We build welding cells for small fabrication shops and sell them from a catalogue.
We need a six-axis collaborative welding robot arm that a welder can teach by leading it by hand.

1. Volume is 1,000 arms a year. The cost aim is €12,000 an arm, without cabinet and torch.
2. It carries 10 kg at the tool flange besides the torch and its mount. It reaches 1,200 mm from the shoulder's tilting axis to the wrist's bending axis.
3. Every joint turns through at least 320°. The three joints nearest the base reach 110°/s, the others 160°/s.
4. It returns to a taught point within ±0.2 mm, and knows its position after a power cut.
5. It works beside people to ISO 10218-1 and ISO/TS 15066. It must feel a contact anywhere on the arm, and no single fault may blind it. Without power it holds its posture.
6. It lives in spatter, grinding dust and splashed water: IP67.
7. The tool end follows ISO 9409-1-50-4-M6. It holds our 350 A air-cooled MIG torch by its 22 mm neck, electrically isolated from the arm. The torch's 18 mm cable may hang from the cell's roof.
8. Sixteen signal wires and two 4 mm air lines run to the tool end, with no loops outside the arm.
9. Our table has four M12 threads on a 190 mm square and two 10 mm pins, 200 mm apart, 45 mm off the square's centre. The foot stays within 250 mm square, and its bolts are tightened from above.
10. Our cabinet supplies 200 V three-phase for each motor, 24 V and 5 V, through one size 16B plug with 72 contacts.
11. Arm and torch weigh no more than 70 kg together.
12. Anything that needs regular replacement is reached with the arm bolted down.

The designer's answer:

## What the stretched arm asks of each joint

The worst standing load is, within about 2%, the arm level and straight, with 10 kg at the flange face. I allow 17 kg for the lower arm, 7 each for elbow and forearm, 6 for the wrist and 1.7 for what the flange carries of torch and mount. The flange lies 170 mm beyond the wrist's bending axis.

About the shoulder's tilting axis L: 9.81 × (10×1.37 + 1.7×1.47 + 6×1.22 + 7×0.98 + 7×0.70 + 17×0.12) ≈ 365 N m. About the elbow axis U the same sum gives about 130 N m. The vertical axis S carries no weight, only acceleration.

## Letting the forearm pass, and the wires through

| Choice | Taken | Rejected, and why |
|---|---|---|
| Lower arm | beside the centre plane, by 184 to 188 mm | In the centre plane: 225 mm from the elbow both links are about 50 mm in half-width, so they touch 2·atan(50/225) ≈ 25° short on each side. That leaves 310° at best. |
| Wrist | tool axis 162 mm to the side of the forearm | Axes meeting in one point: two drives, each 110 mm long, would need the same space. |
| Joint drive | motor, brake and encoder in line on a hollow shaft | Motor beside the joint: a wider link, and a belt to seal and service. |
| Contact sensing | a strain-gauged disc at each output | Motor current alone: reducer friction hides light contacts, and there is only one measurement. |
| Links | sand-cast aluminium | Milled from solid: most of a hollow link becomes chips. Die cast: five large tools for 1,000 arms. |

Lower arm and forearm are 700 and 500 mm long, which gives the 1,200 mm. With the forearm folded down, 64 mm remain between its end dome and the lower arm's tube.

## Four sizes of drive for six joints

Strain wave reducers give a high ratio without backlash, and they come hollow. R, which rolls the forearm, B and T share one size, so 3,000 equal drives a year serve the cost aim.

| Axis | Ratio | Weight load, N m | Reducer rating at 2,000 rpm | Continuous limit | Peak | Brake × ratio |
|---|---|---|---|---|---|---|
| S | 160 | none | 178 | 281 | 484 | 480 |
| L | 160 | 365 | 382 | 516 | 841 | 640 |
| U | 120 | 130 | 87 | 140 | 217 | 216 |
| R | 100 | 37 | 40 | 49 | 82 | 80 |
| B | 100 | 24 | 40 | 49 | 82 | 80 |
| T | 100 | 2 | 40 | 49 | 82 | 80 |

The continuous limit is the lesser of the reducer's average torque and the geared motor torque. On L the motor decides: 4.3 × 160 × 0.75 = 516 N m. Every brake holds its load, and at nominal torque none exceeds its reducer's peak; the brakes' upper tolerance is to be checked.

U is the compromise. Its load lies under the continuous limit but over the life rating, so long work with a level forearm and full payload shortens the reducer's life, to (87 / 130)³ ≈ 30% of its rated hours. A larger unit would make the elbow heavier, and L has less than 20 N m to spare below its own life rating. This stays open: U's life is to be worked out for real welds, and may call for the size 32 unit and a larger L. Both axes' margins rest on estimated masses, without the torch cable's pull, so the links are to be weighed first.

Each motor sits in a turned aluminium carrier, clamped under the reducer's flange. The reducer's own bearings place the shaft lengthwise, so its shoulder stands 1 mm clear of the rear bearing.

## Feeling a touch twice

Each output drives its link through a steel disc with twelve thin, deep spokes. They bend under torque and stay stiff against tilt. Four half-bridge foils make two full bridges, each with its own processor on a ring-shaped board, and the processors compare readings.

R is the hardest case. Its spokes are 1.3 mm thick, 9 mm deep and 10 mm long, at 33 mm mean radius. A torque of 37 N m puts 93 N on each, so 93 × 5 / 2.54 mm³ ≈ 184 MPa. Tilt of about 83 N m adds some 120 MPa. Aged 17-4PH yields at about 1,000 MPa. Peak moves, estimated at 720 MPa, exceed its fatigue limit of roughly 500 MPa, so R needs thicker spokes or a lower peak torque before they are tested.

## Keeping water out of a turning joint

Links run 0.5 mm apart. Behind each seam a greased double-lip seal runs on a hardened, ground sleeve, because the aluminium spigot would wear. An O-ring seals the carrier to the reducer.

Covers close on 3 mm sponge. Steel sleeves round their screws stop it at 2 mm, whatever the fitter's torque.

## Wires that twist instead of loop

In every joint the harness passes through a tube bonded to the torque sensor, away from the fast shaft. Over at least 360 mm the wires lie loose, so ±180° gives at most 180 / 0.36 = 500° a metre.

Three harnesses meet at plug pairs in the shoulder and under a hatch in the forearm. Wires for motors, brakes, encoders and sensor boards share the route with the sixteen user wires and two air hoses. The welding cable stays outside, in a saddle hung from the roof.

## What each piece is made of

| Pieces | Material | Process, and what it asks |
|---|---|---|
| Base and five links | aluminium A356 | sand cast on one core each, heat treated, milled at the joints; metal stays solid round every seat |
| Six domed covers, hatch cover | PC-ABS V0 | injection moulded; 3 mm walls, drafted screw wells, gate inside |
| Gaskets | EPDM sponge | die cut, flat |
| Blue rings, teach drum, motor carriers | aluminium 6061-T6 | turned, drilled where needed |
| Connector and floor plates | aluminium 5052-H32 | laser cut, flat |
| Harness rails | stainless steel 304 | laser cut, flat |
| Rotor shafts, tool flange | steel C45 | turned, drilled |
| Torque sensors | stainless steel 17-4PH | turned from aged bar, spokes milled; no furnace after finishing |
| Cable tubes | stainless steel 304 | sawn tube |
| Sensor boards | FR4 | etched, reflowed |
| Insulator | phenolic laminate | turned, drilled |
| Torch bracket and cap | aluminium 6061-T6 | milled |

Reducers, motors, bearings, brakes, encoders, seals, sockets and torch are bought to catalogue sizes.

## Foot and torch end

The foot is 224 mm square and 20 mm thick; the connector plate's pad stands 4 mm proud of one side. Notches in the box above it leave the bolts open from above.

At the other end a drum carries three teach buttons, the user socket and two air unions. A laminate disc 24 mm thick separates the torch bracket from the flange. The bracket's screws end 12 mm above the flange face, the nearest one about 5 mm from the earthed dowel.

## Order of assembly and service

1. Build and test each drive on the bench. Bond gauges and cable tubes to the sensors.
2. Screw the sensors and press the seals into their links, then the S, L, R and B drives into theirs from the joint side.
3. Set the shoulder on the base and the lower arm on the shoulder. Both joints' hub screws are driven through the shoulder's opening.
4. Join elbow and forearm, fit the U drive, and hang them on the lower arm. Add the wrist, then the T drive and the drum. Four of B's hub screws are reached through holes that are then plugged.
5. Fit each board and cable bush as its joint closes, thread the finished harnesses plugs first, and close the covers.

The encoder battery sits behind the connector plate's window, so it is changed without unbolting the arm.

## Check against the brief

1. Cost: not costed; quotes are to be gathered. Shared drives, sand castings and moulded covers serve it.
2. Payload: by estimated masses, motors and brakes hold it in every pose, with the load centred at the flange face; full speed with it is to be tested. U's reducer life is to be worked out, then tested. A load centred farther out must be lighter, since R has only 3 N m below its life rating. Reach: met, 1,200 mm.
3. Travel: met at the joints, 360° each. Over a wide table, though, L stops about 105° either side of upright, where the elbow would touch the top. There are no hard stops; monitored limits protect the harness and keep the links apart. Speed: set at 130, 130, 180, 180, 250 and 250°/s from S to T. That asks up to 4,170 rpm of the motors, to be tested. These speeds are open only while nobody is within reach: under the cap of point 5, S and L turn the stretched arm at no more than 0.25 / 1.66 ≈ 0.15 rad/s, about 9°/s, measured at the torch's nozzle.
4. Repeatability: to be tested. Position after a power cut: met, by battery-backed encoders.
5. Contact safety: two channels on every joint; to be tested to both standards. Contact anywhere: missed, as a push on the shoulder toward the S axis turns no joint. Either a force sensor goes under the base, or the buyer is asked whether feeling what hinders a movement is enough. At 130°/s the stretched arm's flange moves at 2.27 × 1.37 ≈ 3.1 m/s, too fast to strike anyone. So the cabinet's safety board must cap the joints' speed. That isn't in the model yet: the board is wired only to the torque sensors, and needs two independent speed signals a joint. No point of arm or torch may then pass 250 mm/s unless the cell signals that nobody is within reach. Before the arm is released for work beside people, blows and squeezes are to be measured at that speed, and the cap lowered if need be until they stay within ISO/TS 15066. Holding without power: met, by six spring brakes.
6. IP67: to be tested, with seal wear.
7. Tool face, torch neck and isolation: met in the dimensions; insulation to be tested.
8. Wires and air: met. Twisting life is to be tested.
9. Table: met, with a foot of 224 × 228 mm. The cabinet's socket stands out above it, to 152 mm from the centre.
10. Cabinet plug: met, with 49 of 72 contacts in use, at most 6 A continuous on 10 A pins. But the encoders' supply is planned at 5.25 V; can the cabinet's 5 V be set so? The buyer must say.
11. Mass: about 60 kg by estimate, to be weighed.
12. Replacement: met for the battery, whose 31 × 54 × 17 mm pass the 130 × 40 mm window. Worn lip seals are reached by parting the joints above the bolted foot.

design.py (build123d, millimetres) builds the pieces and their assembly, and ends with product, the parts list, where each made piece names the folder of its shop programs. Its other words: bodies: what moves as one, the first standing still; joins: how the copies of a body hold; joints: a tree, each at 0 in the pose drawn; couples: gears, screws, belts and cables; cables: drawn only; order: each copy with the way it comes from, and how far; show: about six seconds of the product at work; stands: false if it is held, hung or bolted down; mounted: what a wall, door or bench holds; part_of: the larger machine; yearly: how many are made in a year; spec: the ratings, loads, sizes and flows of such a product; drives: what moves each axis; tools: tool points with their payload; harnesses: wires and cables with their ends, holds and runs, cut to length; tolerances: datums, sizes and fits that matter, by piece. Part 1 of 3:

FILE: design.py
"""Six-axis collaborative welding arm, 10 kg at 1200 mm, sealed direct-teach version, with its MIG torch.

Each link has its own frame: x forward, y to the arm's left, z up, with the lower arm upright and the forearm level.
Each joint has its own frame too: z = 0 under the reducer's flange, +z toward the output.
"""

import math
from functools import cache

from build123d import *


# Skeleton
SHOULDER_HEIGHT = 275
LOWER_ARM = 700
FOREARM = 500
WRIST_OFFSET = 162
FLANGE_REACH = 170
FACING = -90  # at S = 0 the arm faces the table's front
POSE = dict(S=24, L=26, U=96, R=0, B=72, T=0)
RING_AT = dict(S=168, L=102, U=90, R=103, B=72, T=88)  # middle of each joint's seam, along its axis
RING_D = dict(S=192, L=192, U=162, R=140, B=124, T=116)
RING_W = 6
RING_OF = dict(S="Large ring", L="Arm ring", U="Elbow ring", R="Forearm ring", B="Wrist ring")
SEAM = 0.5  # running gap between two links

# Fits and fasteners
PITCH = {3: 0.5, 4: 0.7, 5: 0.8, 6: 1, 9: 0.75, 10: 1, 12: 1}  # M9 to M12 are the fine threads of unions, plugs, sockets and buttons
CLEAR = {3: 3.4, 4: 4.5, 5: 5.5, 6: 6.6, 12: 13.5}
HEAD = {3: (5.5, 2.5), 4: (7, 3), 5: (8.5, 4), 6: (10, 5)}  # ISO 4762: head and key
PLAY = 0.04  # of pilots and bonded seats
CAST_PLAY = 0.1  # of pilots in the links' milled bores
SHRINK = 0.09  # of a stator in its carrier; when hot, retaining compound carries its heat, and a set screw its torque and earth
WASHER_T, SEAL_WASHER_T = 1.6, 1
LEAD_IN = 0.5
EDGE_BREAK = 0.3  # of the links' milled edges that a hand meets; bracket, cap, flange and connector plate are tumbled
DOWEL_D, DOWEL_L = 4, 12
DOWEL_TIGHT, DOWEL_FREE = -0.02, 0.03  # the reamed hole that holds a dowel, and the one that slides over it
PIN_LAND, PIN_WAIST = 0.8, 3  # of the diamond pin that clocks a sensor's hub; its pilot centres the hub, and its screws carry the torque
PIN_HOLE, PIN_POSITION = 4.05, 0.03  # the reamed hole over that pin, and its zone of position

# Sizes that all joints share
BOLTS = 12
BOLT_START = 15
HOME_MARK = (3, 1, 5)  # a groove on each side of a seam, in line when the axis stands at 0: cutter, depth and length
AIR_GAP = 0.6
BEARING_W = 7
END_ROOM = 1  # between the rotor shaft's shoulder and the rear bearing: the reducer's own bearings place the shaft along its axis
BACK_WALL = 8.5
SHAFT_WEB = 4
SHAFT_FLAT = 0.8
BRAKE_T = 14
ENCODER_T = 8
BRAKE_SCREW_START = 60
PILOT_H = 1.2  # of the brake in the carrier, and of the encoder in the brake
CODE_RING = (5, 5, 0.5)  # the encoder's disc: wall, thickness and reading gap
STATOR_NOTCH = 0.5
SOCKET_ANGLE = {"motor": 240, "brake": 100, "encoder in": 140, "encoder out": 205}
CARTRIDGE_SOCKETS = {"motor": ("windings", "Micro-Fit 1x4", {"amps": 7}), "brake": ("brake", "JST PH 2", {}),
                     "encoder in": ("encoder", "JST GH 7", {}), "encoder out": ("encoder", "JST GH 7", {})}
TERMINAL = (5, 13.9)  # the stator's terminal post, a Micro-Fit 4-way socket
TERMINAL_SLOT = (5.6, 12)  # width, and length between centres
O_RING_CORD = 1.5
SEAL_W = 6
TRACK_WALL, TRACK_NOSE = 1, (0.6, 2)  # the hard sleeve that a seal runs on, and its lead-in
RING_PILOT, RING_PCD, RING_WELL, RING_THREAD = 3, 183.5, (6.5, 3.2), 8.5  # of the L ring, which is screwed on over the reducer's flange; counterbores to DIN 974
# Thin, deep spokes bend under torque and are stiff against tilt. A foil with two grids, a half bridge, lies at half height on a spoke's flank, where tilt
# makes no strain. Two opposite spokes form one channel's full bridge, which cancels side load, and gives 0.8 to 1 mV/V at the drive's rated torque.
SPOKES, SPOKE_START = 12, 15
SENSOR_STEEL = "stainless steel 17-4PH"  # the bar is bought aged to H1025, 35 to 38 HRC, so the finished spokes and fits meet no furnace
GAUGE, GAUGE_ANGLES = (6, 4, 0.4), dict(J2=135, J3=225, J6=45, J7=315)  # by their sockets on the board
GAUGE_NETS = dict(J2=("+3V3A", "SP1", "GND"), J7=("GND", "SN1", "+3V3A"), J3=("+3V3B", "SP2", "GND"), J6=("GND", "SN2", "+3V3B"))
TUBE_WALL, COLLAR_H, BUSH_R = 1, 6, 3
THROAT_D, THROAT_H, THROAT_R = 19, 11, 1.5  # where the harness leaves a sensor: widest bore, height over its back, and radius of its edges
HUB_DOWEL_DEPTH = 5
SENSOR_EARTH = (-40, 0)  # in the S sensor
BOARD_D, BOARD_BORE, BOARD_T, BOARD_PCD, BOARD_LIFT = 66, 26, 1.6, 50, 8
BOARD_SLOT, BOARD_POSTS = 13, (225, 135, 0)  # the harness leaves a board sideways by its slot
BOARD_SOCKETS = dict(J1=(20.5, -13.5), J5=(20.5, 13.5), J2=(-25.8, 10.6), J3=(-25.8, -10.6), J6=(17.5, 21), J7=(17.5, -21), J4=(-17.5, 10.6))  # bus in and out, gauges, buttons
CLIP_W, CLIP_BAND, CLIP_TAB, CLIP_REACH = 8, 1.5, 1.6, 11
GROMMET = (9.5, 15, 23)  # in the last cable tube: bore, and its two levels
CLIP_BORE = dict(Wide=13, Narrow=11, Lead=5)
POSTS = dict(Board=BOARD_LIFT, Short=12, Long=30, Tall=45)
CARTRIDGE_CLIP = dict(S=("Short", "Wide", 0), L=(None, "Wide", 0), U=("Short", "Wide", 0), B=("Short", "Lead", 180))  # on an encoder: post, clip and its turn
BOARD_CLIP = dict(U=("U arm clip", "Wide"), B=("T clip", "Narrow"))  # over a board
RAIL, RAIL_POSTS, RAIL_TIES = (120, 10, 2), 40, 110  # carries the plug pairs between two harnesses
SENSOR_RAIL = 35  # from the S axis
FORK_RUN = 8  # from the last tie to where the leads of the B cartridge branch off


class Drive:
    """One size of joint cartridge: catalogue sizes, and the levels along its axis that follow from them."""

    def __init__(self, **sizes):
        vars(self).update(dict(rim_start=BOLT_START, loose_spigot=False, post_at=(sizes["socket_r"] - 4, CLIP_REACH)) | sizes)
        self.input_z = self.output_z + 1 - self.length
        self.stack_top = -self.depth - 2 - self.overhang
        self.stack_low = self.stack_top - self.stack
        self.wall_z = self.stack_low - self.overhang - 1.5
        self.back_z = self.wall_z - BACK_WALL
        self.encoder_z = self.back_z - BRAKE_T
        self.rear_z = self.encoder_z - ENCODER_T
        self.seat_low = -self.carrier_t - self.seat_t
        self.seat_thread = self.bolt_l - self.flange_t - self.carrier_t + 4.5 * PITCH[self.bolt]
        self.mouth_z = self.ring_z + RING_W / 2 + SEAM
        self.spigot_top = self.ring_z + RING_W / 2 + SEAL_W + TRACK_NOSE[1]
        self.well_top = self.ring_z - RING_W / 2 if self.loose_spigot else self.spigot_top
        self.rim_thread = self.rim_l - self.sensor_rim + 2.5 * PITCH[self.screw]
        self.sensor_z = self.output_z + self.sensor_t
        self.ledge_z = self.sensor_z + self.ledge_t
        self.board_z = self.sensor_z + BOARD_LIFT
        self.hub_start = 180 / self.hub_n
        self.tube_top = self.sensor_z + COLLAR_H - 2


HEAVY = Drive(  # axis L
    name="Heavy", size=40, ratio=160, flange_d=175, flange_t=14, pcd=158, bolt=6, bolt_l=30, body_d=140, depth=40, output_z=30, length=79,
    bore=46, shaft_d=55, output_d=118, hub_pcd=88, hub_n=12, screw=6, screw_l=25, input_d=64, input_pcd=55, input_screw=4,
    motor_d=115, stack=25, overhang=6.5, gap_d=87, rotor_bore=72, rim=2.8, socket_r=48, bearing=(70, 85), tail_d=68, hollow_d=63, brake_d=110, brake_pcd=100,
    carrier_t=4, pilot_d=145, can_d=123, seat_t=14, ring_z=21, spigot_d=170, seal_d=180, loose_spigot=True, tube_d=34, post_at=(20, 40),
    sensor_d=160, sensor_pcd=146, rim_start=0, rim_l=25, sensor_t=18, sensor_rim=12, window=(54, 66), spoke_w=2.8, spoke_r=2.5, ledge_d=132, ledge_t=13)
LARGE = Drive(  # axis S
    name="Large", size=32, ratio=160, flange_d=147, flange_t=11, pcd=132, bolt=5, bolt_l=30, body_d=115, depth=32.5, output_z=25, length=65.5,
    bore=36, shaft_d=44, output_d=97, hub_pcd=72, hub_n=12, screw=5, screw_l=25, input_d=54, input_pcd=45, input_screw=4,
    motor_d=100, stack=15, overhang=6, gap_d=75, rotor_bore=62, rim=2.5, socket_r=43, bearing=(60, 75), tail_d=58, hollow_d=53, brake_d=100, brake_pcd=90,
    carrier_t=5, pilot_d=120, can_d=107, seat_t=15, ring_z=20, spigot_d=160, seal_d=170, tube_d=34,
    sensor_d=146, sensor_pcd=132, rim_l=25, sensor_t=18, sensor_rim=14, window=(46, 58), spoke_w=2.2, spoke_r=2.5, ledge_d=118, ledge_t=11)
MEDIUM = Drive(  # axis U
    name="Medium", size=25, ratio=120, flange_d=115, flange_t=9, pcd=102, bolt=4, bolt_l=25, body_d=90, depth=27.5, output_z=21, length=55.5,
    bore=29, shaft_d=35, output_d=76, hub_pcd=59, hub_n=16, screw=4, screw_l=20, input_d=42, input_pcd=35.5, input_screw=3,
    motor_d=85, stack=15, overhang=5.5, gap_d=63, rotor_bore=53, rim=2.2, socket_r=37, bearing=(50, 65), tail_d=48, hollow_d=42, brake_d=86, brake_pcd=76,
    carrier_t=4, pilot_d=94, can_d=92, seat_t=13, ring_z=10, spigot_d=125, seal_d=135, tube_d=27,
    sensor_d=114, sensor_pcd=102, rim_l=20, sensor_t=15, sensor_rim=11, window=(34, 45), spoke_w=1.8, spoke_r=2, ledge_d=91, ledge_t=9)
SMALL = Drive(  # axes R, B and T
    name="Small", size=20, ratio=100, flange_d=95, flange_t=8, pcd=84, bolt=3, bolt_l=20, body_d=74, depth=25.5, output_z=19, length=51.5,
    bore=21, shaft_d=26, output_d=62, hub_pcd=46, hub_n=8, screw=4, screw_l=16, input_d=34, input_pcd=27.5, input_screw=3,
    motor_d=70, stack=10, overhang=5, gap_d=51, rotor_bore=42, rim=2, socket_r=30, bearing=(40, 52), tail_d=38, hollow_d=34, brake_d=72, brake_pcd=62,
    carrier_t=4, pilot_d=78, can_d=76, seat_t=13, ring_z=2, spigot_d=102, seal_d=110, tube_d=19, post_at=(25, 10),
    sensor_d=94, sensor_pcd=84, rim_l=20, sensor_t=11, sensor_rim=9, window=(28, 38), spoke_w=1.3, spoke_r=1.8, ledge_d=76, ledge_t=9)
DRIVE = dict(S=LARGE, L=HEAVY, U=MEDIUM, R=SMALL, B=SMALL, T=SMALL)
CATALOGUE = {  # reducer N m at 2000 rpm, on average and at peak; motor N m and amps; brake N m and watts; grams of the parts of each unit, and of seal and track
    "Heavy": ((382, 586, 841), (4.3, 6), (4, 12), (5236, 1540, 660), (549, 370, 367), (37, 33), (500, 60, 25), (62, 42), (24, 33)),
    "Large": ((178, 281, 484), (2.4, 4.4), (3, 10), (3060, 900, 400), (255, 254, 177), (32, 28), (420, 50, 20), (55, 36), (22, 31)),
    "Medium": ((87, 140, 217), (1.6, 3), (1.8, 8), (1428, 420, 190), (189, 182, 116), (28, 24), (325, 40, 15), (42, 30), (17, 24)),
    "Small": ((40, 49, 82), (0.75, 1.6), (0.8, 6), (938, 276, 120), (89, 104, 60), (17, 15), (230, 32, 8), (30, 24), (12, 19))}


def joint_plane(axis, seam, toward, across):
    """A joint's frame, from the middle of its seam and the way to its output. The harness turns off along across."""
    return Plane(Vector(seam) - Vector(toward) * DRIVE[axis].ring_z, x_dir=across, z_dir=toward)


# The link that holds each cartridge, and the link that holds its torque sensor
SEAT = dict(
    S=("base", joint_plane("S", (0, 0, RING_AT["S"]), (0, 0, 1), (0, 1, 0))),
    L=("lower arm", joint_plane("L", (0, -RING_AT["L"], 0), (0, 1, 0), (0, 0, 1))),
    U=("elbow", joint_plane("U", (0, -RING_AT["U"], 0), (0, -1, 0), (-1, 0, 0))),
    R=("forearm", joint_plane("R", (RING_AT["R"], 0, 0), (-1, 0, 0), (0, -1, 0))),
    B=("forearm", joint_plane("B", (FOREARM, RING_AT["B"], 0), (0, 1, 0), (-1, 0, 0))),
    T=("wrist", joint_plane("T", (RING_AT["T"], WRIST_OFFSET, 0), (1, 0, 0), (0, -1, 0))))
MOUTH = dict(
    S=("shoulder", joint_plane("S", (0, 0, RING_AT["S"] - SHOULDER_HEIGHT), (0, 0, 1), (0, 1, 0))),
    L=("shoulder", joint_plane("L", (0, -RING_AT["L"], 0), (0, 1, 0), (0, 0, 1))),
    U=("lower arm", joint_plane("U", (0, -RING_AT["U"], LOWER_ARM), (0, -1, 0), (0, 0, -1))),
    R=("elbow", joint_plane("R", (RING_AT["R"], 0, 0), (-1, 0, 0), (0, 1, 0))),
    B=("wrist", joint_plane("B", (0, RING_AT["B"], 0), (0, 1, 0), (-1, 0, 0))),
    T=("flange", joint_plane("T", (RING_AT["T"], 0, 0), (1, 0, 0), (0, 0, 1))))
HOME_ANGLES = dict(S=(0, 90), L=(270, 270), U=(0, 180), R=(180, 0), B=(270, 270), T=(90, 180))  # of the home marks, in the seat's frame and in the mouth's

# Base
FOOT_W, FOOT_H, FOOT_R = 224, 20, 16
ANCHOR_PITCH, ANCHOR_SEAT = 190, (25, 2)  # for M12 bolts; spot face and its depth
FOOT_PINS, FOOT_PIN = ((-100, -45), (100, -45)), (10, 12)  # H7 holes for the table's two locating pins
BOX_W, BOX_PAD, BOX_H, BOX_EDGE = 220, 156, 88, 12
COLUMN_ROOT_D = 200
BOX_WALL, COLUMN_WALL, BASE_FLOOR = 12, 8, 20
BASE_DRAFT = 1.5
FLOOR_HOLE_D, FLOOR_RECESS_D, FLOOR_RECESS, FLOOR_PCD, FLOOR_T = 150, 186, 7.5, 172, 3
PANEL_Y, PANEL_Z, PANEL_DEPTH, PANEL_PAD = 116, 50, 26, 160
PANEL, PANEL_T, PANEL_WINDOW, PANEL_SCREWS = (154, 70), 5, (130, 40), (138, 59)
PLATE_GASKET, PLATE_REBATE, PLATE_THREAD = 5, 5.3, 8.5  # each plate is screwed down on the metal, into blind holes outside its gasket, which lies in a rebate
EARTH_AT, EARTH_THREAD = (50, -42), 13  # the earth screw under the connector plate

# Shoulder, elbow and wrist: oval sections, each from an inner to an outer point of the outline, and its width
SHOULDER_ROWS = [((-96, -103.5), (96, -103.5), 192), ((-96, -103), (96, -84), 192), ((-96, -102.4), (96, -64), 193), ((-96, -101.8), (97, -44), 195),
                 ((-96.1, -101.2), (102, -22), 199), ((-96.2, -100.6), (104, 0), 203), ((-96.4, -99.8), (98, 36), 207), ((-96.7, -99), (74, 74), 209),
                 ((-97.1, -98.2), (36, 98), 207), ((-97.5, -97.5), (0, 104), 203), ((-97.7, -97.1), (-22, 102), 199), ((-97.9, -96.7), (-44, 98), 195),
                 ((-98.1, -96.4), (-62, 96), 193), ((-98.3, -96.2), (-80, 96), 192), ((-98.5, -96), (-98.5, 96), 192)]  # y, z
ELBOW_ROWS = [((81, -87), (-81, -87), 162), ((81, -85), (-81, -72), 163, 4), ((81.2, -83), (-82, -56), 166, 10), ((81.6, -81), (-85, -38), 171, 15),
              ((82.3, -79), (-90, -18), 176, 18), ((83.4, -77), (-92, 4), 180, 19), ((85, -75), (-86, 36), 182, 19), ((87, -73.2), (-66, 66), 182, 18),
              ((89, -72), (-36, 86), 179, 16), ((91, -71), (-2, 94), 174, 13), ((93, -70.5), (26, 91), 166, 9), ((94.8, -70.2), (50, 82), 155, 5),
              ((96.4, -70), (68, 73), 145, 2), ((98, -70), (84, 70), 141), ((99.5, -70), (99.5, 70), 140)]  # x, y; the last number is the belly underneath
WRIST_ROWS = [((91, 104), (91, 220), 116), ((74, 104), (76, 220), 116), ((54, 103), (62, 221), 121), ((28, 100), (48, 226), 132),
              ((0, 96), (34, 232), 144), ((-28, 92), (22, 236), 154), ((-56, 91), (11, 238), 161), ((-82, 99), (0, 239), 162),
              ((-99, 113), (-24, 240), 156), ((-114, 129), (-52, 239), 143), ((-127, 144), (-80, 235), 123), ((-137, 157), (-106, 227), 96),
              ((-144, 168), (-127, 216), 66), ((-148, 178), (-140, 204), 37), ((-148.5, 186), (-146, 195), 13)]  # x, y
PLUG_D, PLUG_L, PLUG_SPOT = 10, 8, 10.5  # sunk plugs over the four hub screws of axis B that the cover's opening leaves hidden
PLUG_HOLE, PLUG_TOP = (168, 14), 164  # along that axis: start and depth of the holes, and the plugs' top
WRIST_CENTRE, WRIST_R = (-45, 168, 0), 81
SHOULDER_R, ELBOW_R = 104, 92
WALL, THIN_WALL, CORE_FILLET = 6, 5, 3

# Lower arm: barrel diameter, centre of its dome, end of its collar; tube centre and diameter
LOW_BARREL = (172, 214, 142)
TOP_BARREL = (148, 198, 126)
COLLAR_BLEND = 24
ARM_TUBE = ((188, 116), (184, 92))
ARM_FILLET = 14

# Forearm: x, width along the B axis, depth
FOREARM_ROWS = [(106, 140, 140), (118, 140, 140), (132, 137, 137), (160, 122, 122), (190, 107, 107), (225, 101, 101), (290, 96, 98),
                (360, 90, 96), (430, 84, 95), (500, 80, 92)]
TIP_BARREL = (116, 10, -50)
TIP_FILLET = 8
HATCH_X, HATCH_L, HATCH_Y, HATCH_WINDOW, HATCH_SCREWS = 245, 100, 28, (84, 42), (76, 56)
FOREARM_PADS, FOREARM_PAD = (236, 236 + RAIL_POSTS), (36, 16)  # under the harness rail: x of each; their y and diameter

# Covers
COVER_WALL, COVER_WELL, COVER_LIP, COVER_LUG, COVER_THREAD = 3, 8.6, 10, 6, 11
WELL_LAND = (4, 28.5)  # width and height of the land that blunts two wells where they leave the wrist cover's steep side
SPRUE_D, SPRUE_STUB, SPRUE_Y = 4.5, 0.4, {"Wrist": 25}  # each cover is gated inside its crown, away from its skin and its sealing rim
GASKET_T, GASKET_GAP = 3, 2  # self-adhesive closed-cell EPDM sponge, squeezed by a third at 0.1 MPa
SLEEVE_D, SLEEVE_HOLE, GASKET_HOLE = 6, 5.96, 5.9  # a knurled steel sleeve, pressed in round each cover screw, sets the squeeze


def seam_plane(centre, toward, tilt_to, tilt, distance):
    """A cover's underside: distance from a ball's centre, facing toward one way and tilted to another."""
    a, b = Vector(toward), Vector(tilt_to)
    normal = a * math.cos(math.radians(tilt)) + b * math.sin(math.radians(tilt))
    return Plane(Vector(centre) + normal * distance, x_dir=a.cross(b), z_dir=normal)


COVER = {  # link, underside, and the radii of the seam, the screw circle and the opening under it
    "Shoulder": ("shoulder", seam_plane((0, 0, 0), (0, 1, 0), (0, 0, 1), 45, 31), 104, 91, 88),
    "Lower dome": ("lower arm", seam_plane((0, -LOW_BARREL[1], 0), (0, -1, 0), (0, 0, -1), 15, 27), 82, 73, 72),
    "Upper dome": ("lower arm", seam_plane((0, -TOP_BARREL[1], LOWER_ARM), (0, -1, 0), (0, 0, 1), 15, 31), 67, 58, 58),
    "Elbow": ("elbow", seam_plane((0, 0, -7), (0, 1, 0), (-1, 0, 0), 45, 26), 98, 85, 83),
    "Forearm dome": ("forearm", seam_plane((FOREARM, -TIP_BARREL[1], 0), (0, -1, 0), (1, 0, 0), 17, 24), 54, 45, 45),
    "Wrist": ("wrist", seam_plane((-41, 169, 0), (-1, 0, 0), (0, 1, 0), 30, -1), 81, 72, 72)}
BAY = {"Shoulder": (43, 56), "Lower dome": (42, 35)}  # in an opening, for the driver at the L hub and for the harness: centre and radius
HATCH = Plane((HATCH_X, -HATCH_Y, 0), x_dir=(1, 0, 0), z_dir=(0, -1, 0))
PANEL_FACE = Plane((0, PANEL_Y, PANEL_Z), x_dir=(-1, 0, 0), z_dir=(0, 1, 0))
FLOOR_FACE = Plane((0, 0, FLOOR_RECESS), x_dir=(1, 0, 0), z_dir=(0, 0, -1))

# Teach drum and tool flange, along the T joint's z
DRUM_TOP, DRUM_TAPER, DRUM_TOP_D = 76, 16, 98
DRUM_ROOM, DRUM_NECK = (98, 58), 74  # diameter and top, and the bore over it
BUTTON_Z, BUTTON_SEAT, BUTTON_ANGLES = 47, 56, (-30, 30, 90)
PLATE_D, PLATE_T, PLATE_PCD = 92, 7, 82
FACE_Z = FLANGE_REACH - RING_AT["T"] + SMALL.ring_z
TOOL_D, TOOL_PCD, TOOL_BORE, TOOL_RECESS, TOOL_DOWEL = 63, 50, 31.5, 6, 6  # ISO 9409-1-50-4-M6
TOOL_DOWEL_L, TOOL_DOWEL_OUT = 14, 8
FLANGE_POCKET = (40, 5)  # in its back
SERVICE_Z, USER_ANGLE, AIR_ANGLES = 49, 210, (175, 245)  # the tool's socket and air unions, on the drum's far side
USER_L, USER_HOLE, USER_SEAT, USER_SPOTS, AIR_SPOT = 18, 12.2, 54.5, (19, 16), 15

# What stands on the connector plate and the floor plate
MAIN_AT, MAIN_SIZE, MAIN_WINDOW, MAIN_SCREWS = -20.5, (113, 43, 31), (82, 35), (103, 32)  # bulkhead housing of size 16B, EN 175301-801
MAIN_FLANGE, MAIN_SEAL, MAIN_PINS, MAIN_PITCH = 5.6, (88, 39), (12, 6), (5.3, 4.8)
USER_AT, AIR_AT = (52, 10), ((45.5, -12), (59, -12))
BATTERY, BATTERY_R, BATTERY_TURN, HOLDER_T = (31, 54, 17), 54, -50, 0.5  # behind the connector plate's window

# Torch and its mount: z down from the tool flange, x forward
INSULATOR_D, INSULATOR_T = 66, 24
INSULATOR_THREAD, INSULATOR_PILOT = 14, 5
INSULATOR_WELL = (12.5, 13.5)  # round its screws: diameter and depth
BRACKET_W, BRACKET_T, BRACKET_HEEL, BRACKET_KNEE, BRACKET_SCREWS = 48, 13, 26, 48, (24, 24)  # the screws keep a wall of laminate to the earthed dowel
CLAMP_AT, CLAMP_TILT = (120, 121), 20  # middle of the clamp's bore
CLAMP_L, CLAMP_DEPTH, CLAMP_GAP, CLAMP_SCREWS = 38, 18, 1, (22, 35)
NECK_D, NECK_L, NECK_BEND, NECK_R = 22, 66, 25, 90
NOZZLE_D, NOZZLE_FROM, NOZZLE_L = 24, 30, 74
HANDLE_D, HANDLE_L, NUT_L = 33, 100, 20
TORCH_CABLE_D = 18
HANGER_AT, HANGER_TURN, HANGER_L, HANGER_R = (152, -370, 1082), -43, 180, 420


# Features that many pieces share

UP = (Align.CENTER, Align.CENTER, Align.MIN)
DOWN = (Align.CENTER, Align.CENTER, Align.MAX)


def polar(radius, angle):
    return radius * math.cos(math.radians(angle)), radius * math.sin(math.radians(angle))


def circle_of(pcd, count, start=0):
    return [polar(pcd / 2, start + 360 * k / count) for k in range(count)]


def corners_of(size):
    return [(sx * size[0] / 2, sy * size[1] / 2) for sx, sy in ((1, 1), (-1, 1), (-1, -1), (1, -1))]


def turned(profile, plane=Plane.XY):
    """A solid of revolution through (diameter, z) corners; a third number is the radius of the arc that leads to that corner."""
    with BuildPart() as solid:
        with BuildSketch(Plane.XZ):
            with BuildLine():
                for a, b in zip(profile, profile[1:] + profile[:1]):
                    ends = (a[0] / 2, a[1]), (b[0] / 2, b[1])
                    RadiusArc(*ends, b[2]) if len(b) > 2 else Line(*ends)
            make_face()
        revolve(axis=Axis.Z)
    return plane * solid.part


def sleeve(outer, inner, low, high, plane=Plane.XY):
    return turned([(inner, low), (outer, low), (outer, high), (inner, high)], plane)


def drilled(plane, points, d, depth):
    """Holes down from a plane."""
    return [plane * Pos(*p) * sleeve(d, 0, -depth, 0) for p in points]


def tapped(plane, points, d, depth):
    """Blind threads down from a plane; the tap drill goes two pitches further."""
    core, end = d - PITCH[d], depth + 2 * PITCH[d]
    hole = turned([(0, 0), (d, 0), (d, -depth), (core, -depth), (core, -end), (0, -end - 0.18 * core)])
    return [plane * Pos(*p) * hole for p in points]


def through(d, thickness):
    """How deep a tap goes to pass a wall."""
    return thickness + 2.5 * PITCH[d]


def facing_down(plane, z):
    return Plane(plane.offset(z).origin, x_dir=plane.x_dir, z_dir=-plane.z_dir)


def oval(inner, outer, width, belly, plane):
    """An oval section that stands square on a link's parting plane; its lower half is fuller by belly."""
    a, b = plane.from_local_coords(inner), plane.from_local_coords(outer)
    round_, quarters = circle_of(1, 24) * 2, []
    for k in (0, 6, 12, 18):
        across = plane.z_dir * (width if k < 12 else width + 2 * belly)
        points = [(a + b) / 2 + (b - a) * x + across * y for x, y in round_[k:k + 7]]
        ways = [(across * x - (b - a) * y) * math.pi / 12 for x, y in (round_[k], round_[k + 6])]
        quarters.append(Edge.make_spline(points, ways, parameters=list(range(7)), scale=False))
    return Wire(quarters)


def even(rows, count=36):
    """Rows at even steps, on curves that pass through the given ones and never overshoot them."""
    flat = [(*inner, *outer, width, sum(belly)) for inner, outer, width, *belly in rows]
    steps = [math.dist(a, b) for a, b in zip(flat, flat[1:])]
    rates = [[(v - u) / h for u, v in zip(a, b)] for a, b, h in zip(flat, flat[1:], steps)]
    slopes = [rates[0], *([2 * p * q / (p + q) if p * q > 0 else 0 for p, q in zip(a, b)] for a, b in zip(rates, rates[1:])), rates[-1]]
    for i in range(count):
        s, k = i * sum(steps) / (count - 1), 0
        while k < len(steps) - 1 and s > steps[k]:
            s, k = s - steps[k], k + 1
        t, h = s / steps[k], steps[k]
        row = [(1 + 2 * t) * (1 - t) ** 2 * a + t * (1 - t) ** 2 * h * p + t * t * (3 - 2 * t) * b + t * t * (t - 1) * h * q
               for a, b, p, q in zip(flat[k], flat[k + 1], slopes[k], slopes[k + 1])]
        yield tuple(row[:2]), tuple(row[2:4]), *row[4:]


def bulb(rows, plane):
    """A smooth body lofted through oval sections."""
    return Solid.make_loft([oval(*row, plane) for row in even(rows)])


def shrunk(solid, centre, radius, wall):
    return solid.scale(1 - wall / radius, about=centre)


def barrel(sizes, collar_d, face, plane, wall=0):
    """A joint's barrel along a plane's z: a collar from face, a blend, a cylinder and a dome."""
    d, centre, collar_end = sizes
    d, collar_d = d - 2 * wall, collar_d - 2 * wall
    step = (collar_d - d) / 2
    bend = (step ** 2 + COLLAR_BLEND ** 2) / (4 * step)
    return turned([(0, face), (collar_d, face), (collar_d, collar_end), (d + step, collar_end + COLLAR_BLEND / 2, -bend), (d, collar_end + COLLAR_BLEND, bend),
                   (d, centre), (0, centre + d / 2, -d / 2)], plane)


def blended(first, second, radius):
    """Two bodies as one, with a fillet where they meet."""
    with BuildPart() as both:
        add(first)
        add(second)
        skins = first.shell(), second.shell()
        fillet([e for e in both.edges() if all(s.distance_to(e @ 0.5) < 0.01 for s in skins)], radius)
    return both.part


def home_mark(axis, mouth):
    return polar((RING_D[axis] + HOME_MARK[0]) / 2 - HOME_MARK[1], HOME_ANGLES[axis][mouth])


def shoulder_z(axis):
    """Where a link ends round its spigot: under the blue ring, if it has one."""
    return DRIVE[axis].ring_z + (-RING_W if axis in RING_OF else RING_W) / 2


def ring_screws():
    return circle_of(RING_PCD, 6)


def seat_cut(axis):
    """What is machined out for a cartridge: the well of its flange, its pilot bore, its threads and the home mark."""
    d, plane = DRIVE[axis], SEAT[axis][1]
    well = turned([(0, d.well_top), (d.flange_d + 2, d.well_top), (d.flange_d + 1, d.well_top - LEAD_IN), (d.flange_d + 1, -d.carrier_t),
                   (d.pilot_d + 1, -d.carrier_t), (d.pilot_d, -d.carrier_t - LEAD_IN), (d.pilot_d, d.seat_low - 1), (0, d.seat_low - 1)], plane)
    return [well, *tapped(plane.offset(-d.carrier_t), circle_of(d.pcd, BOLTS, BOLT_START), d.bolt, d.seat_thread),
            *drilled(plane.offset(shoulder_z(axis) + 1), [home_mark(axis, False)], HOME_MARK[0], HOME_MARK[2] + 1),
            *(tapped(plane.offset(d.well_top), ring_screws(), 3, RING_THREAD) if d.loose_spigot else ())]


def spigot(axis):
    """The land of the blue ring, and the seat of the seal's track."""
    d = DRIVE[axis]
    root, step, seat = d.ring_z - RING_W / 2 - 1, d.ring_z + RING_W / 2, d.spigot_d - 2 * TRACK_WALL
    return turned([(0, root), (d.spigot_d, root), (d.spigot_d, step), (seat, step), (seat, d.spigot_top - LEAD_IN), (seat - 1, d.spigot_top), (0, d.spigot_top)], SEAT[axis][1])


def rim_screws(d):
    return circle_of(d.sensor_pcd, BOLTS, d.rim_start)


def rim_dowel(d):
    return polar(d.sensor_pcd / 2, BOLT_START - d.rim_start)


def mouth_cut(axis, plane=None):
    """What is machined out for a torque sensor: the seal's bore, room for the spigot, the pilot, the ledge, its threads, its dowel hole and the home mark."""
    d, plane = DRIVE[axis], plane or MOUTH[axis][1]
    return [turned([(0, d.mouth_z), *mouth_profile(d), (d.ledge_d, d.ledge_z + 1), (0, d.ledge_z + 1)], plane),
            *tapped(facing_down(plane, d.sensor_z), rim_screws(d), d.screw, d.rim_thread),
            *drilled(plane.offset(d.ledge_z + 1), [rim_dowel(d)], DOWEL_D + DOWEL_TIGHT, d.ledge_t + 1),
            *drilled(plane.offset(d.mouth_z + HOME_MARK[2]), [home_mark(axis, True)], HOME_MARK[0], HOME_MARK[2] + 1)]


def mouth_profile(d):
    return [(d.seal_d + 1, d.mouth_z), (d.seal_d, d.mouth_z + LEAD_IN), (d.seal_d, d.mouth_z + SEAL_W), (d.spigot_d + 2, d.mouth_z + SEAL_W),
            (d.spigot_d + 2, d.spigot_top + 1), (d.sensor_d + 1, d.spigot_top + 1), (d.sensor_d, d.spigot_top + 1 + LEAD_IN), (d.sensor_d, d.sensor_z), (d.ledge_d, d.sensor_z)]


def seat_metal(axis):
    """The part of a link that stays solid round a cartridge's seat."""
    return sleeve(RING_D[axis] + 20, 0, DRIVE[axis].seat_low, 60, SEAT[axis][1])


def mouth_metal(axis):
    return sleeve(RING_D[axis] + 20, 0, -30, DRIVE[axis].ledge_z, MOUTH[axis][1])


def beyond_seam(name, depth):
    """All that lies over a cover's seam, from depth below it."""
    plane, radius = COVER[name][1:3]
    return sleeve(2 * radius + 12, 0, -depth, 130, plane)


def cover_screws(name):
    return circle_of(2 * COVER[name][3], 4, 45)


def opening(name):
    """The opening under a cover, with a lug for each screw."""
    with BuildSketch() as hole:
        Circle(COVER[name][4])
        if name in BAY:
            with Locations((0, BAY[name][0])):
                Circle(BAY[name][1])
        with Locations(*cover_screws(name)):
            Circle(COVER_LUG, mode=Mode.SUBTRACT)
        fillet([v for v in hole.vertices() if abs(v.Y) > 1], 7)
    return hole.sketch


def rim_cut(name):
    """What is machined out for a cover."""
    plane = COVER[name][1]
    with BuildPart() as hole:
        extrude(plane * opening(name), amount=-COVER_LIP - 0.5)
    return [beyond_seam(name, GASKET_GAP), hole.part, *tapped(plane.offset(-GASKET_GAP), cover_screws(name), 4, COVER_THREAD)]


# Links: each has a skin, the room that its core leaves, and machined seats

def cross(width, pad, radius):
    """The plan of the base's box: a square with notches for the anchor bolts."""
    with BuildSketch() as plan:
        Rectangle(width, pad)
        Rectangle(pad, width)
        fillet(plan.vertices(), radius)
    return plan.sketch


@cache
def base_skin():
    lean = 2 * math.tan(math.radians(BASE_DRAFT))
    top = RING_AT["S"] - RING_W / 2
    with BuildPart() as skin:
        loft([Plane.XY.offset(z) * cross(BOX_W - lean * z, BOX_PAD - lean * z, 14) for z in (0, BOX_H)])
        fillet(skin.edges().group_by(Axis.Z)[-1], BOX_EDGE)
        with BuildSketch():
            RectangleRounded(FOOT_W, FOOT_W, FOOT_R)
        extrude(amount=FOOT_H, taper=BASE_DRAFT)
        with BuildSketch():  # pad of the connector plate
            with Locations((0, PANEL_Y - 16)):
                RectangleRounded(PANEL_PAD, 40, 5)
        extrude(amount=PANEL_Z + PANEL[1] / 2 + 3, taper=BASE_DRAFT)
        add(turned([(0, BOX_H - 20), (COLUMN_ROOT_D, BOX_H - 20), (RING_D["S"], top), (0, top)]))
    return skin.part


@cache
def base_room():
    roof = SEAT["S"][1].origin.Z + LARGE.seat_low
    with BuildPart() as room:
        extrude(Plane.XY.offset(BASE_FLOOR) * cross(BOX_W - 2 * BOX_WALL, BOX_PAD - 2 * BOX_WALL, 10), amount=BOX_H - COLUMN_WALL - BASE_FLOOR)
        fillet(room.edges().group_by(Axis.Z)[-1], 6)
        add(turned([(0, BASE_FLOOR), (COLUMN_ROOT_D - 2 * COLUMN_WALL, BASE_FLOOR), (RING_D["S"] - 2 * WALL, roof - 6), (RING_D["S"] - 2 * WALL - 12, roof, -6), (0, roof)]))
    return room.part


def panel_screws():
    return [(k * PANEL_SCREWS[0] / 2, side * PANEL_SCREWS[1] / 2) for side in (1, -1) for k in (-side, 0, side)]


def panel_window(grown=0):
    with BuildSketch() as window:
        RectangleRounded(PANEL_WINDOW[0] + 2 * grown, PANEL_WINDOW[1] + 2 * grown, 7 + grown)
    return window.sketch


def make_base():
    with BuildPart() as base:
        add(base_skin())
        add(spigot("S"))
        add(base_room(), mode=Mode.SUBTRACT)
        add(seat_cut("S"), mode=Mode.SUBTRACT)
        Cylinder(FLOOR_RECESS_D / 2, FLOOR_RECESS, align=UP, mode=Mode.SUBTRACT)
        Cylinder(FLOOR_HOLE_D / 2, BASE_FLOOR + 1, align=UP, mode=Mode.SUBTRACT)
        Cylinder(FLOOR_HOLE_D / 2 + PLATE_REBATE, FLOOR_RECESS + GASKET_GAP, align=UP, mode=Mode.SUBTRACT)
        add(tapped(FLOOR_FACE, circle_of(FLOOR_PCD, 6), 4, PLATE_THREAD) + drilled(Plane.XY.offset(FOOT_PIN[1]), FOOT_PINS, *FOOT_PIN), mode=Mode.SUBTRACT)
        add(drilled(Plane.XY.offset(FOOT_H), corners_of((ANCHOR_PITCH,) * 2), CLEAR[12], FOOT_H), mode=Mode.SUBTRACT)
        add(drilled(Plane.XY.offset(FOOT_H), corners_of((ANCHOR_PITCH,) * 2), *ANCHOR_SEAT), mode=Mode.SUBTRACT)
        split(bisect_by=PANEL_FACE, keep=Keep.BOTTOM)
        extrude(PANEL_FACE * panel_window(), amount=-PANEL_DEPTH, mode=Mode.SUBTRACT)
        extrude(PANEL_FACE * panel_window(PLATE_REBATE), amount=-GASKET_GAP, mode=Mode.SUBTRACT)
        add(tapped(PANEL_FACE, panel_screws(), 4, PLATE_THREAD) + tapped(PANEL_FACE, [EARTH_AT], 6, EARTH_THREAD), mode=Mode.SUBTRACT)
    return base.part


@cache
def shoulder_skin():
    return bulb(SHOULDER_ROWS, Plane.YZ)


@cache
def shoulder_room():
    with BuildPart() as room:
        add(shrunk(shoulder_skin(), (0, 0, 0), SHOULDER_R, WALL + 1))
        add([mouth_metal("S"), mouth_metal("L"), beyond_seam("Shoulder", COVER_LIP)], mode=Mode.SUBTRACT)
    return room.part


def make_shoulder():
    with BuildPart() as shoulder:
        add(shoulder_skin())
        for cut in (shoulder_room(), mouth_cut("S"), mouth_cut("L"), rim_cut("Shoulder")):
            add(cut, mode=Mode.SUBTRACT)
    return shoulder.part


def arm_bodies(wall=0):
    """The lower arm's tube and its two barrels."""
    with BuildPart() as tube:
        for (side, d), z in zip(ARM_TUBE, (0, LOWER_ARM)):
            with BuildSketch(Plane((0, -side, z), x_dir=(0, 1, 0), z_dir=(0, 0, 1))):
                Circle(d / 2 - wall)
        loft()
    return (tube.part, barrel(LOW_BARREL, RING_D["L"], RING_AT["L"] + RING_W / 2, Plane((0, 0, 0), x_dir=(0, 0, -1), z_dir=(0, -1, 0)), wall),
            barrel(TOP_BARREL, RING_D["U"], RING_AT["U"] + RING_W / 2 + SEAM, Plane((0, 0, LOWER_ARM), x_dir=(0, 0, 1), z_dir=(0, -1, 0)), wall))


@cache
def lower_arm_skin():
    tube, low, top = arm_bodies()
    return blended(blended(tube, low, ARM_FILLET), top, ARM_FILLET)


@cache
def lower_arm_room():
    tube, low, top = arm_bodies(WALL)
    with BuildPart() as room:
        add(blended(blended(tube, low, ARM_FILLET + WALL), top, ARM_FILLET + WALL))
        add([seat_metal("L"), mouth_metal("U"), beyond_seam("Lower dome", COVER_LIP), beyond_seam("Upper dome", COVER_LIP)], mode=Mode.SUBTRACT)
        fillet(room.faces().filter_by(Axis.Y).edges(), CORE_FILLET)
    return room.part


def make_lower_arm():
    with BuildPart() as arm:
        add(lower_arm_skin())
        for cut in (lower_arm_room(), seat_cut("L"), mouth_cut("U"), rim_cut("Lower dome"), rim_cut("Upper dome")):
            add(cut, mode=Mode.SUBTRACT)
    return arm.part


@cache
def elbow_skin():
    return bulb(ELBOW_ROWS, Plane.XY)


@cache
def elbow_room():
    with BuildPart() as room:
        add(shrunk(elbow_skin(), (0, 0, 0), ELBOW_R, WALL))
        add([mouth_metal("R"), seat_metal("U"), beyond_seam("Elbow", COVER_LIP)], mode=Mode.SUBTRACT)
    return room.part


def make_elbow():
    with BuildPart() as elbow:
        add(elbow_skin())
        add(spigot("U"))
        for cut in (elbow_room(), mouth_cut("R"), seat_cut("U"), rim_cut("Elbow")):
            add(cut, mode=Mode.SUBTRACT)
    return elbow.part


@cache
def forearm_bodies(wall=0):
    """The forearm's tapered tube and the barrel at its tip."""
    tube = bulb([((x, wall - w / 2), (x, w / 2 - wall), h - 2 * wall) for x, w, h in FOREARM_ROWS], Plane.XY)
    return tube, barrel(TIP_BARREL, RING_D["B"], RING_W / 2 - RING_AT["B"], Plane((FOREARM, 0, 0), x_dir=(1, 0, 0), z_dir=(0, -1, 0)), wall)


@cache
def forearm_skin():
    return blended(*forearm_bodies(), TIP_FILLET)


@cache
def forearm_room():
    y, d = FOREARM_PAD
    with BuildPart() as room:
        add(blended(*forearm_bodies(THIN_WALL), TIP_FILLET))
        add([seat_metal("R"), seat_metal("B"), beyond_seam("Forearm dome", COVER_LIP)], mode=Mode.SUBTRACT)
        with Locations(HATCH.offset(-8)):  # frame of the hatch
            Box(HATCH_L + 2 * THIN_WALL, 120, 40, align=UP, mode=Mode.SUBTRACT)
        with Locations(*[Plane((x, y, 0), z_dir=(0, 1, 0)) for x in FOREARM_PADS]):
            Cone(d / 2, d, 16, align=UP, mode=Mode.SUBTRACT)
    return room.part


def make_forearm():
    seat = HATCH.offset(-GASKET_GAP)
    with BuildPart() as forearm:
        add(forearm_skin())
        add([spigot("R"), spigot("B")])
        for cut in (forearm_room(), seat_cut("R"), seat_cut("B"), rim_cut("Forearm dome")):
            add(cut, mode=Mode.SUBTRACT)
        with Locations(seat):
            Box(HATCH_L + 1, 120, 40, align=UP, mode=Mode.SUBTRACT)
        with BuildSketch(seat):
            RectangleRounded(*HATCH_WINDOW, 9)
        extrude(amount=-9, mode=Mode.SUBTRACT)
        add(tapped(seat, corners_of(HATCH_SCREWS), 4, through(4, 8 - GASKET_GAP)), mode=Mode.SUBTRACT)
        add(tapped(HATCH.offset(-HATCH_Y - FOREARM_PAD[0]), [(x - HATCH_X, 0) for x in FOREARM_PADS], 3, 7), mode=Mode.SUBTRACT)
    return forearm.part


@cache
def wrist_egg():
    return bulb(WRIST_ROWS, Plane.XY)


def wrist_neck(wall=0):
    return sleeve(RING_D["B"] - 2 * wall, 0, RING_AT["B"] + RING_W / 2 + SEAM, WRIST_OFFSET, Plane((0, 0, 0), x_dir=(1, 0, 0), z_dir=(0, 1, 0)))


@cache
def wrist_skin():
    return blended(wrist_egg(), wrist_neck(), 14)


@cache
def wrist_room():
    with BuildPart() as room:
        add(shrunk(wrist_egg(), WRIST_CENTRE, WRIST_R, THIN_WALL + 0.5))
        add(wrist_neck(THIN_WALL))
        add([sleeve(RING_D["B"] - 4, 0, -30, SMALL.ledge_z, MOUTH["B"][1]), seat_metal("T"), beyond_seam("Wrist", COVER_LIP)], mode=Mode.SUBTRACT)
        split(bisect_by=MOUTH["B"][1].offset(PLUG_TOP - PLUG_L - 1), keep=Keep.BOTTOM)  # leaves a pad for the plugs' threads
    return room.part


def access_holes():
    """In the frame of joint B."""
    return [p for p in circle_of(SMALL.hub_pcd, SMALL.hub_n, SMALL.hub_start) if p[0] < 0]


def make_wrist():
    with BuildPart() as wrist:
        add(wrist_skin())
        add(spigot("T"))
        for cut in (wrist_room(), mouth_cut("B"), seat_cut("T"), rim_cut("Wrist")):
            add(cut, mode=Mode.SUBTRACT)
        for d, depth in ((PLUG_D, PLUG_HOLE[1]), (PLUG_SPOT, PLUG_HOLE[0] - PLUG_TOP)):
            add(drilled(MOUTH["B"][1].offset(PLUG_HOLE[0]), access_holes(), d, depth), mode=Mode.SUBTRACT)
    return wrist.part


# Covers and gaskets: each lies on z = 0

def screw_well(name, at):
    """The sunk seat and the hole of a cover's screw."""
    plane = Plane((*at, 0), x_dir=(*at, 0))
    with BuildPart() as well:
        add(Pos(*at) * turned([(0, -1), (SLEEVE_HOLE, -1), (SLEEVE_HOLE, COVER_WALL), (COVER_WELL, COVER_WALL), (COVER_WELL + 2.5, 75), (0, 75)]))
        if name == "Wrist" and at[1] > 0:
            with BuildSketch(plane.offset(WELL_LAND[1])):
                Rectangle(COVER_WELL, WELL_LAND[0], align=(Align.MIN, Align.CENTER))
            extrude(amount=10, taper=-10)
    return well.part


def well_boss(at, to_rim=True):
    """The wall round a screw's well; in a dome it runs out to the rim."""
    with BuildPart() as boss:
        with BuildSketch(Plane.XY.offset(-2)):
            with Locations(Pos(*at) * Rot(0, 0, math.degrees(math.atan2(at[1], at[0]))) * Pos(10 * to_rim, 0)):
                SlotCenterToCenter(20, COVER_WELL + 4.4) if to_rim else Circle(COVER_WELL / 2 + 2)
        extrude(amount=77, taper=-1)
    return boss.part


@cache
def cover_bodies(name):
    """A cover's outer body and its hollow, both of which run on below the seam, and its screws."""
    if name == "Hatch":
        screws = corners_of(HATCH_SCREWS)
        with BuildPart() as outer:
            with BuildSketch(Plane.XY.offset(-2)):
                Rectangle(HATCH_L, 140)
            extrude(amount=40, taper=1)
            add(HATCH.to_local_coords(forearm_bodies()[0]), mode=Mode.INTERSECT)
        with BuildPart() as hollow:
            with BuildSketch(Plane.XY.offset(-1)):
                Rectangle(HATCH_L - 2 * COVER_WALL, 140)
            extrude(amount=40, taper=1)
            add(HATCH.to_local_coords(forearm_bodies(COVER_WALL)[0]), mode=Mode.INTERSECT)
            fillet([e for e in hollow.faces().filter_by(GeomType.PLANE).edges() if e.center().Z > 0], COVER_WALL / 2)
            add([well_boss(p, False) for p in screws], mode=Mode.SUBTRACT)
        return outer.part, hollow.part, screws
    skin, centre, radius = {
        "Shoulder": (shoulder_skin, (0, 0, 0), SHOULDER_R), "Elbow": (elbow_skin, (0, 0, 0), ELBOW_R), "Wrist": (wrist_egg, WRIST_CENTRE, WRIST_R + 5),
        "Lower dome": (None, (0, -LOW_BARREL[1], 0), LOW_BARREL[0] / 2), "Upper dome": (None, (0, -TOP_BARREL[1], LOWER_ARM), TOP_BARREL[0] / 2),
        "Forearm dome": (None, (FOREARM, -TIP_BARREL[1], 0), TIP_BARREL[0] / 2)}[name]
    plane, screws = COVER[name][1], cover_screws(name)
    centre = plane.to_local_coords(Vector(centre))
    body = plane.to_local_coords(skin()) if skin else Pos(centre) * Solid.make_sphere(radius)
    with BuildPart() as outer:
        add(body)
        split(bisect_by=Plane.XY.offset(-2))
    with BuildPart() as hollow:
        add(shrunk(body, centre, radius, COVER_WALL))
        split(bisect_by=Plane.XY.offset(-1))
        add([well_boss(p) for p in screws], mode=Mode.SUBTRACT)
    return outer.part, hollow.part, screws


def crown(name):
    """The top of a cover's hollow, where its sprue stands."""
    hits = cover_bodies(name)[1].find_intersection_points(Axis((0, SPRUE_Y.get(name, 0), 0), (0, 0, 1)))
    return Plane(max((p for p, _ in hits), key=lambda p: p.Z), x_dir=(1, 0, 0))


def cover(name):
    outer, hollow, screws = cover_bodies(name)
    wells, stub = [screw_well(name, p) for p in screws], sleeve(SPRUE_D, 0, -SPRUE_STUB, COVER_WALL / 2, crown(name))
    with BuildPart() as shell:
        add(outer)
        split(bisect_by=Plane.XY)
        add(hollow, mode=Mode.SUBTRACT)
        add(stub)
        add(wells, mode=Mode.SUBTRACT)
    return shell.part


def make_shoulder_cover():
    return cover("Shoulder")


def make_lower_dome_cover():
    return cover("Lower dome")


def make_upper_dome_cover():
    return cover("Upper dome")


def make_elbow_cover():
    return cover("Elbow")


def make_forearm_dome_cover():
    return cover("Forearm dome")


def make_wrist_cover():
    return cover("Wrist")


def make_hatch_cover():
    return cover("Hatch")


@cache
def gasket_outline(name):
    """A gasket's flat, without its screw holes, and its screws. A cover's gasket follows the cover's rim."""
    screws = []
    with BuildSketch() as flat:
        if name == "Panel":
            add(panel_window(PLATE_GASKET))
            add(panel_window(), mode=Mode.SUBTRACT)
        elif name == "Floor":
            Circle(FLOOR_HOLE_D / 2 + PLATE_GASKET)
            Circle(FLOOR_HOLE_D / 2, mode=Mode.SUBTRACT)
        else:
            outer, _, screws = cover_bodies(name)
            make_face(outer.split(Plane.XY).faces().sort_by(Axis.Z)[0].outer_wire().scale(0.998, about=(0, 0, 0)).edges())
            if name == "Hatch":
                RectangleRounded(*HATCH_WINDOW, 9, mode=Mode.SUBTRACT)
            else:
                add(opening(name), mode=Mode.SUBTRACT)
    return flat.sketch, screws


def make_gasket(name):
    outline, screws = gasket_outline(name)
    with BuildPart() as gasket:
        extrude(outline, amount=GASKET_T, dir=(0, 0, 1))
        if screws:
            with Locations(*screws):
                Hole(GASKET_HOLE / 2)
    return gasket.part


def make_connector_plate():
    with BuildPart() as plate:
        with BuildSketch():
            RectangleRounded(*PANEL, 4)
            with Locations((MAIN_AT, 0)):
                RectangleRounded(*MAIN_WINDOW, 2, mode=Mode.SUBTRACT)
        extrude(amount=PANEL_T)
        for points, d in ((panel_screws(), CLEAR[4] + 0.5), (main_screws(), 4), ([USER_AT], USER_HOLE), (AIR_AT, 9)):
            with Locations(*points):
                Hole(d / 2)
    return plate.part


def main_screws():
    return [(MAIN_AT + x, y) for x, y in corners_of(MAIN_SCREWS)]


def make_floor_plate():
    with BuildPart() as plate:
        Cylinder(FLOOR_RECESS_D / 2 - 0.5, FLOOR_T, align=UP)
        with PolarLocations(FLOOR_PCD / 2, 6):
            Hole(CLEAR[4] / 2)
    return plate.part


# Turned pieces of the joints, along the joint's z

def ring_profile(axis):
    outer, inner = RING_D[axis], DRIVE[axis].spigot_d + CAST_PLAY + PLAY
    return [(inner + 1, 0), (outer - 1, 0), (outer, 0.5), (outer, RING_W - 0.5), (outer - 1, RING_W), (inner + 1, RING_W), (inner, RING_W - 0.5), (inner, 0.5)]


def make_ring(axis):
    return turned(ring_profile(axis))


def arm_ring_profile():
    """The L ring is centred in the reducer's well, and brings the spigot in over the flange's screws."""
    d, outer = HEAVY, RING_D["L"]
    pilot, seat, top, bore, clear = d.flange_d + 1 - CAST_PLAY, d.spigot_d - 2 * TRACK_WALL, d.spigot_top - d.well_top, d.sensor_d + 2, d.pcd + HEAD[d.bolt][0] + 1
    return [(bore, top), (seat - 1, top), (seat, top - LEAD_IN), (seat, RING_W), (outer - 1, RING_W), (outer, RING_W - 0.5), (outer, 0.5), (outer - 1, 0),
            (pilot, 0), (pilot, LEAD_IN - RING_PILOT), (pilot - 1, -RING_PILOT), (clear, -RING_PILOT), (clear, RING_W / 2), (bore, RING_W / 2)]


def make_arm_ring():
    with BuildPart() as ring:
        add(turned(arm_ring_profile()))
        with Locations(*[(*p, RING_W) for p in ring_screws()]):
            CounterBoreHole(CLEAR[3] / 2, RING_WELL[0] / 2, RING_WELL[1])
    return ring.part


def brake_pilot(d):
    return d.bearing[1] - 4


def carrier_profile(d):
    pilot, step, groove = d.pilot_d - CAST_PLAY, -d.depth - 4, d.body_d + 1.6 * O_RING_CORD
    stator, coils, race = d.motor_d - SHRINK, d.motor_d - 3.2, d.bearing[1] + PLAY
    return [(d.flange_d, 0), (d.flange_d, -d.carrier_t), (pilot, -d.carrier_t), (pilot, step + 0.5), (pilot - 1, step), (d.can_d, step),
            (d.can_d, d.back_z + 1), (d.can_d - 2, d.back_z), (brake_pilot(d), d.back_z), (brake_pilot(d), d.wall_z - BEARING_W), (race, d.wall_z - BEARING_W),
            (race, d.wall_z - LEAD_IN), (race + 1, d.wall_z), (coils, d.wall_z), (coils, d.stack_low), (stator, d.stack_low),
            (stator, -d.depth - 1 - LEAD_IN), (stator + 1, -d.depth - 1), (d.body_d + PLAY, -d.depth - 1), (d.body_d + PLAY, -2), (groove, -2), (groove, -0.3), (groove + 0.6, 0)]

def brake_screws(d):
    return circle_of(d.brake_pcd, 3, BRAKE_SCREW_START)


def at_socket(d, which, z=0):
    return Rot(0, 0, SOCKET_ANGLE[which]) * Pos(d.socket_r, 0, z)


def radial(radius, z):
    """A plane that looks outward along x."""
    return Plane((radius, 0, z), x_dir=(0, 1, 0), z_dir=(1, 0, 0))


def make_motor_carrier(d):
    with BuildPart() as carrier:
        add(turned(carrier_profile(d)))
        with PolarLocations(d.pcd / 2, BOLTS, BOLT_START):
            Hole(CLEAR[d.bolt] / 2, d.carrier_t)
        add(drilled(Plane.XY.offset(d.wall_z), brake_screws(d), 3, BACK_WALL), mode=Mode.SUBTRACT)
        with BuildSketch(at_socket(d, "motor", d.back_z)):
            SlotCenterToCenter(TERMINAL_SLOT[1], TERMINAL_SLOT[0], rotation=90)
        extrude(amount=BACK_WALL, mode=Mode.SUBTRACT)
        add(drilled(radial(d.can_d / 2, d.stack_low + d.stack / 2), [(0, 0)], 3, 6), mode=Mode.SUBTRACT)
    return carrier.part


def shaft_profile(d):
    top, collar, seat, journal, end = d.input_z + 4, d.rotor_bore + 4, d.rotor_bore - PLAY, d.bearing[0] - PLAY, d.rear_z + 1
    pilot, shoulder = d.input_d + PLAY / 2, d.wall_z + END_ROOM
    return [(collar, top), (collar, d.stack_top + 2), (seat, d.stack_top + 2), (seat, shoulder + 0.3), (seat - 0.6, shoulder), (journal, shoulder),
            (journal, d.back_z + LEAD_IN), (journal - 0.6, d.back_z), (d.tail_d, d.back_z), (d.tail_d, end + LEAD_IN), (d.tail_d - 1, end), (d.hollow_d, end),
            (d.hollow_d, d.input_z - SHAFT_WEB), (d.bore, d.input_z - SHAFT_WEB), (d.bore, d.input_z), (pilot, d.input_z), (pilot, top - LEAD_IN), (pilot + 1, top)]


def make_rotor_shaft(d):
    with BuildPart() as shaft:
        add(turned(shaft_profile(d)))
        add(drilled(Plane.XY.offset(d.input_z), circle_of(d.input_pcd, 6), CLEAR[d.input_screw], SHAFT_WEB), mode=Mode.SUBTRACT)
        with Locations((d.tail_d / 2 - SHAFT_FLAT, 0, d.back_z)):  # drives the brake's hub and clocks the encoder's disc
            Box(5, 40, 40, align=(Align.MIN, Align.CENTER, Align.MAX), mode=Mode.SUBTRACT)
    return shaft.part


def throat(d):
    """The rounded mouth on which the harness bears. Over a wide tube it rises through the board, and keeps the harness off the board's edge."""
    r, bore, top, crest = THROAT_R, min(d.tube_d - 2 * TUBE_WALL, THROAT_D), d.sensor_z + COLLAR_H, d.sensor_z + THROAT_H
    if bore < THROAT_D:
        return [(bore + 2 * r, top), (bore, top - r, -r), (bore, d.tube_top)]
    return [(bore + 4 * r, top), (bore + 4 * r, crest - r), (bore + 2 * r, crest, -r), (bore, crest - r, -r), (bore, d.tube_top + r), (bore + 2 * r, d.tube_top, -r)]


def sensor_profile(d):
    hub, rim, web_z, nose, seat = 2 * d.window[0] - 2, d.sensor_d - CAST_PLAY, d.sensor_z - d.sensor_rim, d.shaft_d + 5 - PLAY, d.tube_d + 0.1
    collar, top = d.tube_d + 5, d.sensor_z + COLLAR_H
    return [(d.shaft_d + 2, d.output_z - 0.8), (nose - 0.6, d.output_z - 0.8), (nose, d.output_z - 0.5), (nose, d.output_z), (hub, d.output_z), (hub, web_z), (rim - 1, web_z), (rim, web_z + 0.5),
            (rim, d.sensor_z - LEAD_IN), (rim - 1, d.sensor_z), (collar, d.sensor_z), (collar, top - 0.5), (collar - 1, top), *throat(d),
            (seat, d.tube_top), (seat, d.output_z + 2), (seat + 1, d.output_z + 1.5), (d.shaft_d + 2, d.output_z + 1.5)]


def windows(d):
    """The windows between a sensor's spokes."""
    with BuildSketch() as gaps:
        Circle(d.window[1])
        Circle(d.window[0], mode=Mode.SUBTRACT)
        with PolarLocations(sum(d.window) / 2, SPOKES):
            Rectangle(20, d.spoke_w, mode=Mode.SUBTRACT)
        fillet(gaps.vertices(), d.spoke_r)
    return gaps.sketch.rotate(Axis.Z, SPOKE_START)


def hub_dowel(d):
    return 0, d.hub_pcd / 2


def board_posts():
    return [polar(BOARD_PCD / 2, angle) for angle in BOARD_POSTS]


def rail_posts():
    return [(SENSOR_RAIL, side * RAIL_POSTS / 2) for side in (1, -1)]


def make_torque_sensor(d):
    back = Plane.XY.offset(d.sensor_z)
    with BuildPart() as sensor:
        add(turned(sensor_profile(d)))
        extrude(back * windows(d), amount=d.sensor_rim, dir=(0, 0, -1), mode=Mode.SUBTRACT)
        add(drilled(back, rim_screws(d) + circle_of(d.hub_pcd, d.hub_n, d.hub_start), CLEAR[d.screw], d.sensor_t), mode=Mode.SUBTRACT)
        add(drilled(back, [rim_dowel(d)], DOWEL_D + DOWEL_FREE, d.sensor_t) + drilled(back, [hub_dowel(d)], PIN_HOLE, d.sensor_t), mode=Mode.SUBTRACT)
        add(tapped(back, board_posts(), 3, 7), mode=Mode.SUBTRACT)
        if d is LARGE:
            add(tapped(back, [SENSOR_EARTH], 4, 9) + tapped(back, rail_posts(), 3, 7), mode=Mode.SUBTRACT)
    return sensor.part


def rail_holes():
    """The second and fourth hole serve in the shoulder, and the first and third hole in the forearm."""
    return [(k * RAIL_POSTS / 2, 0) for k in (-2, -1, 0, 1)]


def make_harness_rail():
    with BuildPart() as rail:
        with BuildSketch():
            RectangleRounded(*RAIL[:2], 2)
            with GridLocations(RAIL_TIES, 0, 2, 1):  # eyes of the cable ties
                SlotOverall(5.5, 3, mode=Mode.SUBTRACT)
        extrude(amount=RAIL[2])
        with Locations(*rail_holes()):
            Hole(CLEAR[3] / 2)
    return rail.part


def make_cable_tube(d):
    return sleeve(d.tube_d, d.tube_d - 2 * TUBE_WALL, d.rear_z, d.tube_top)
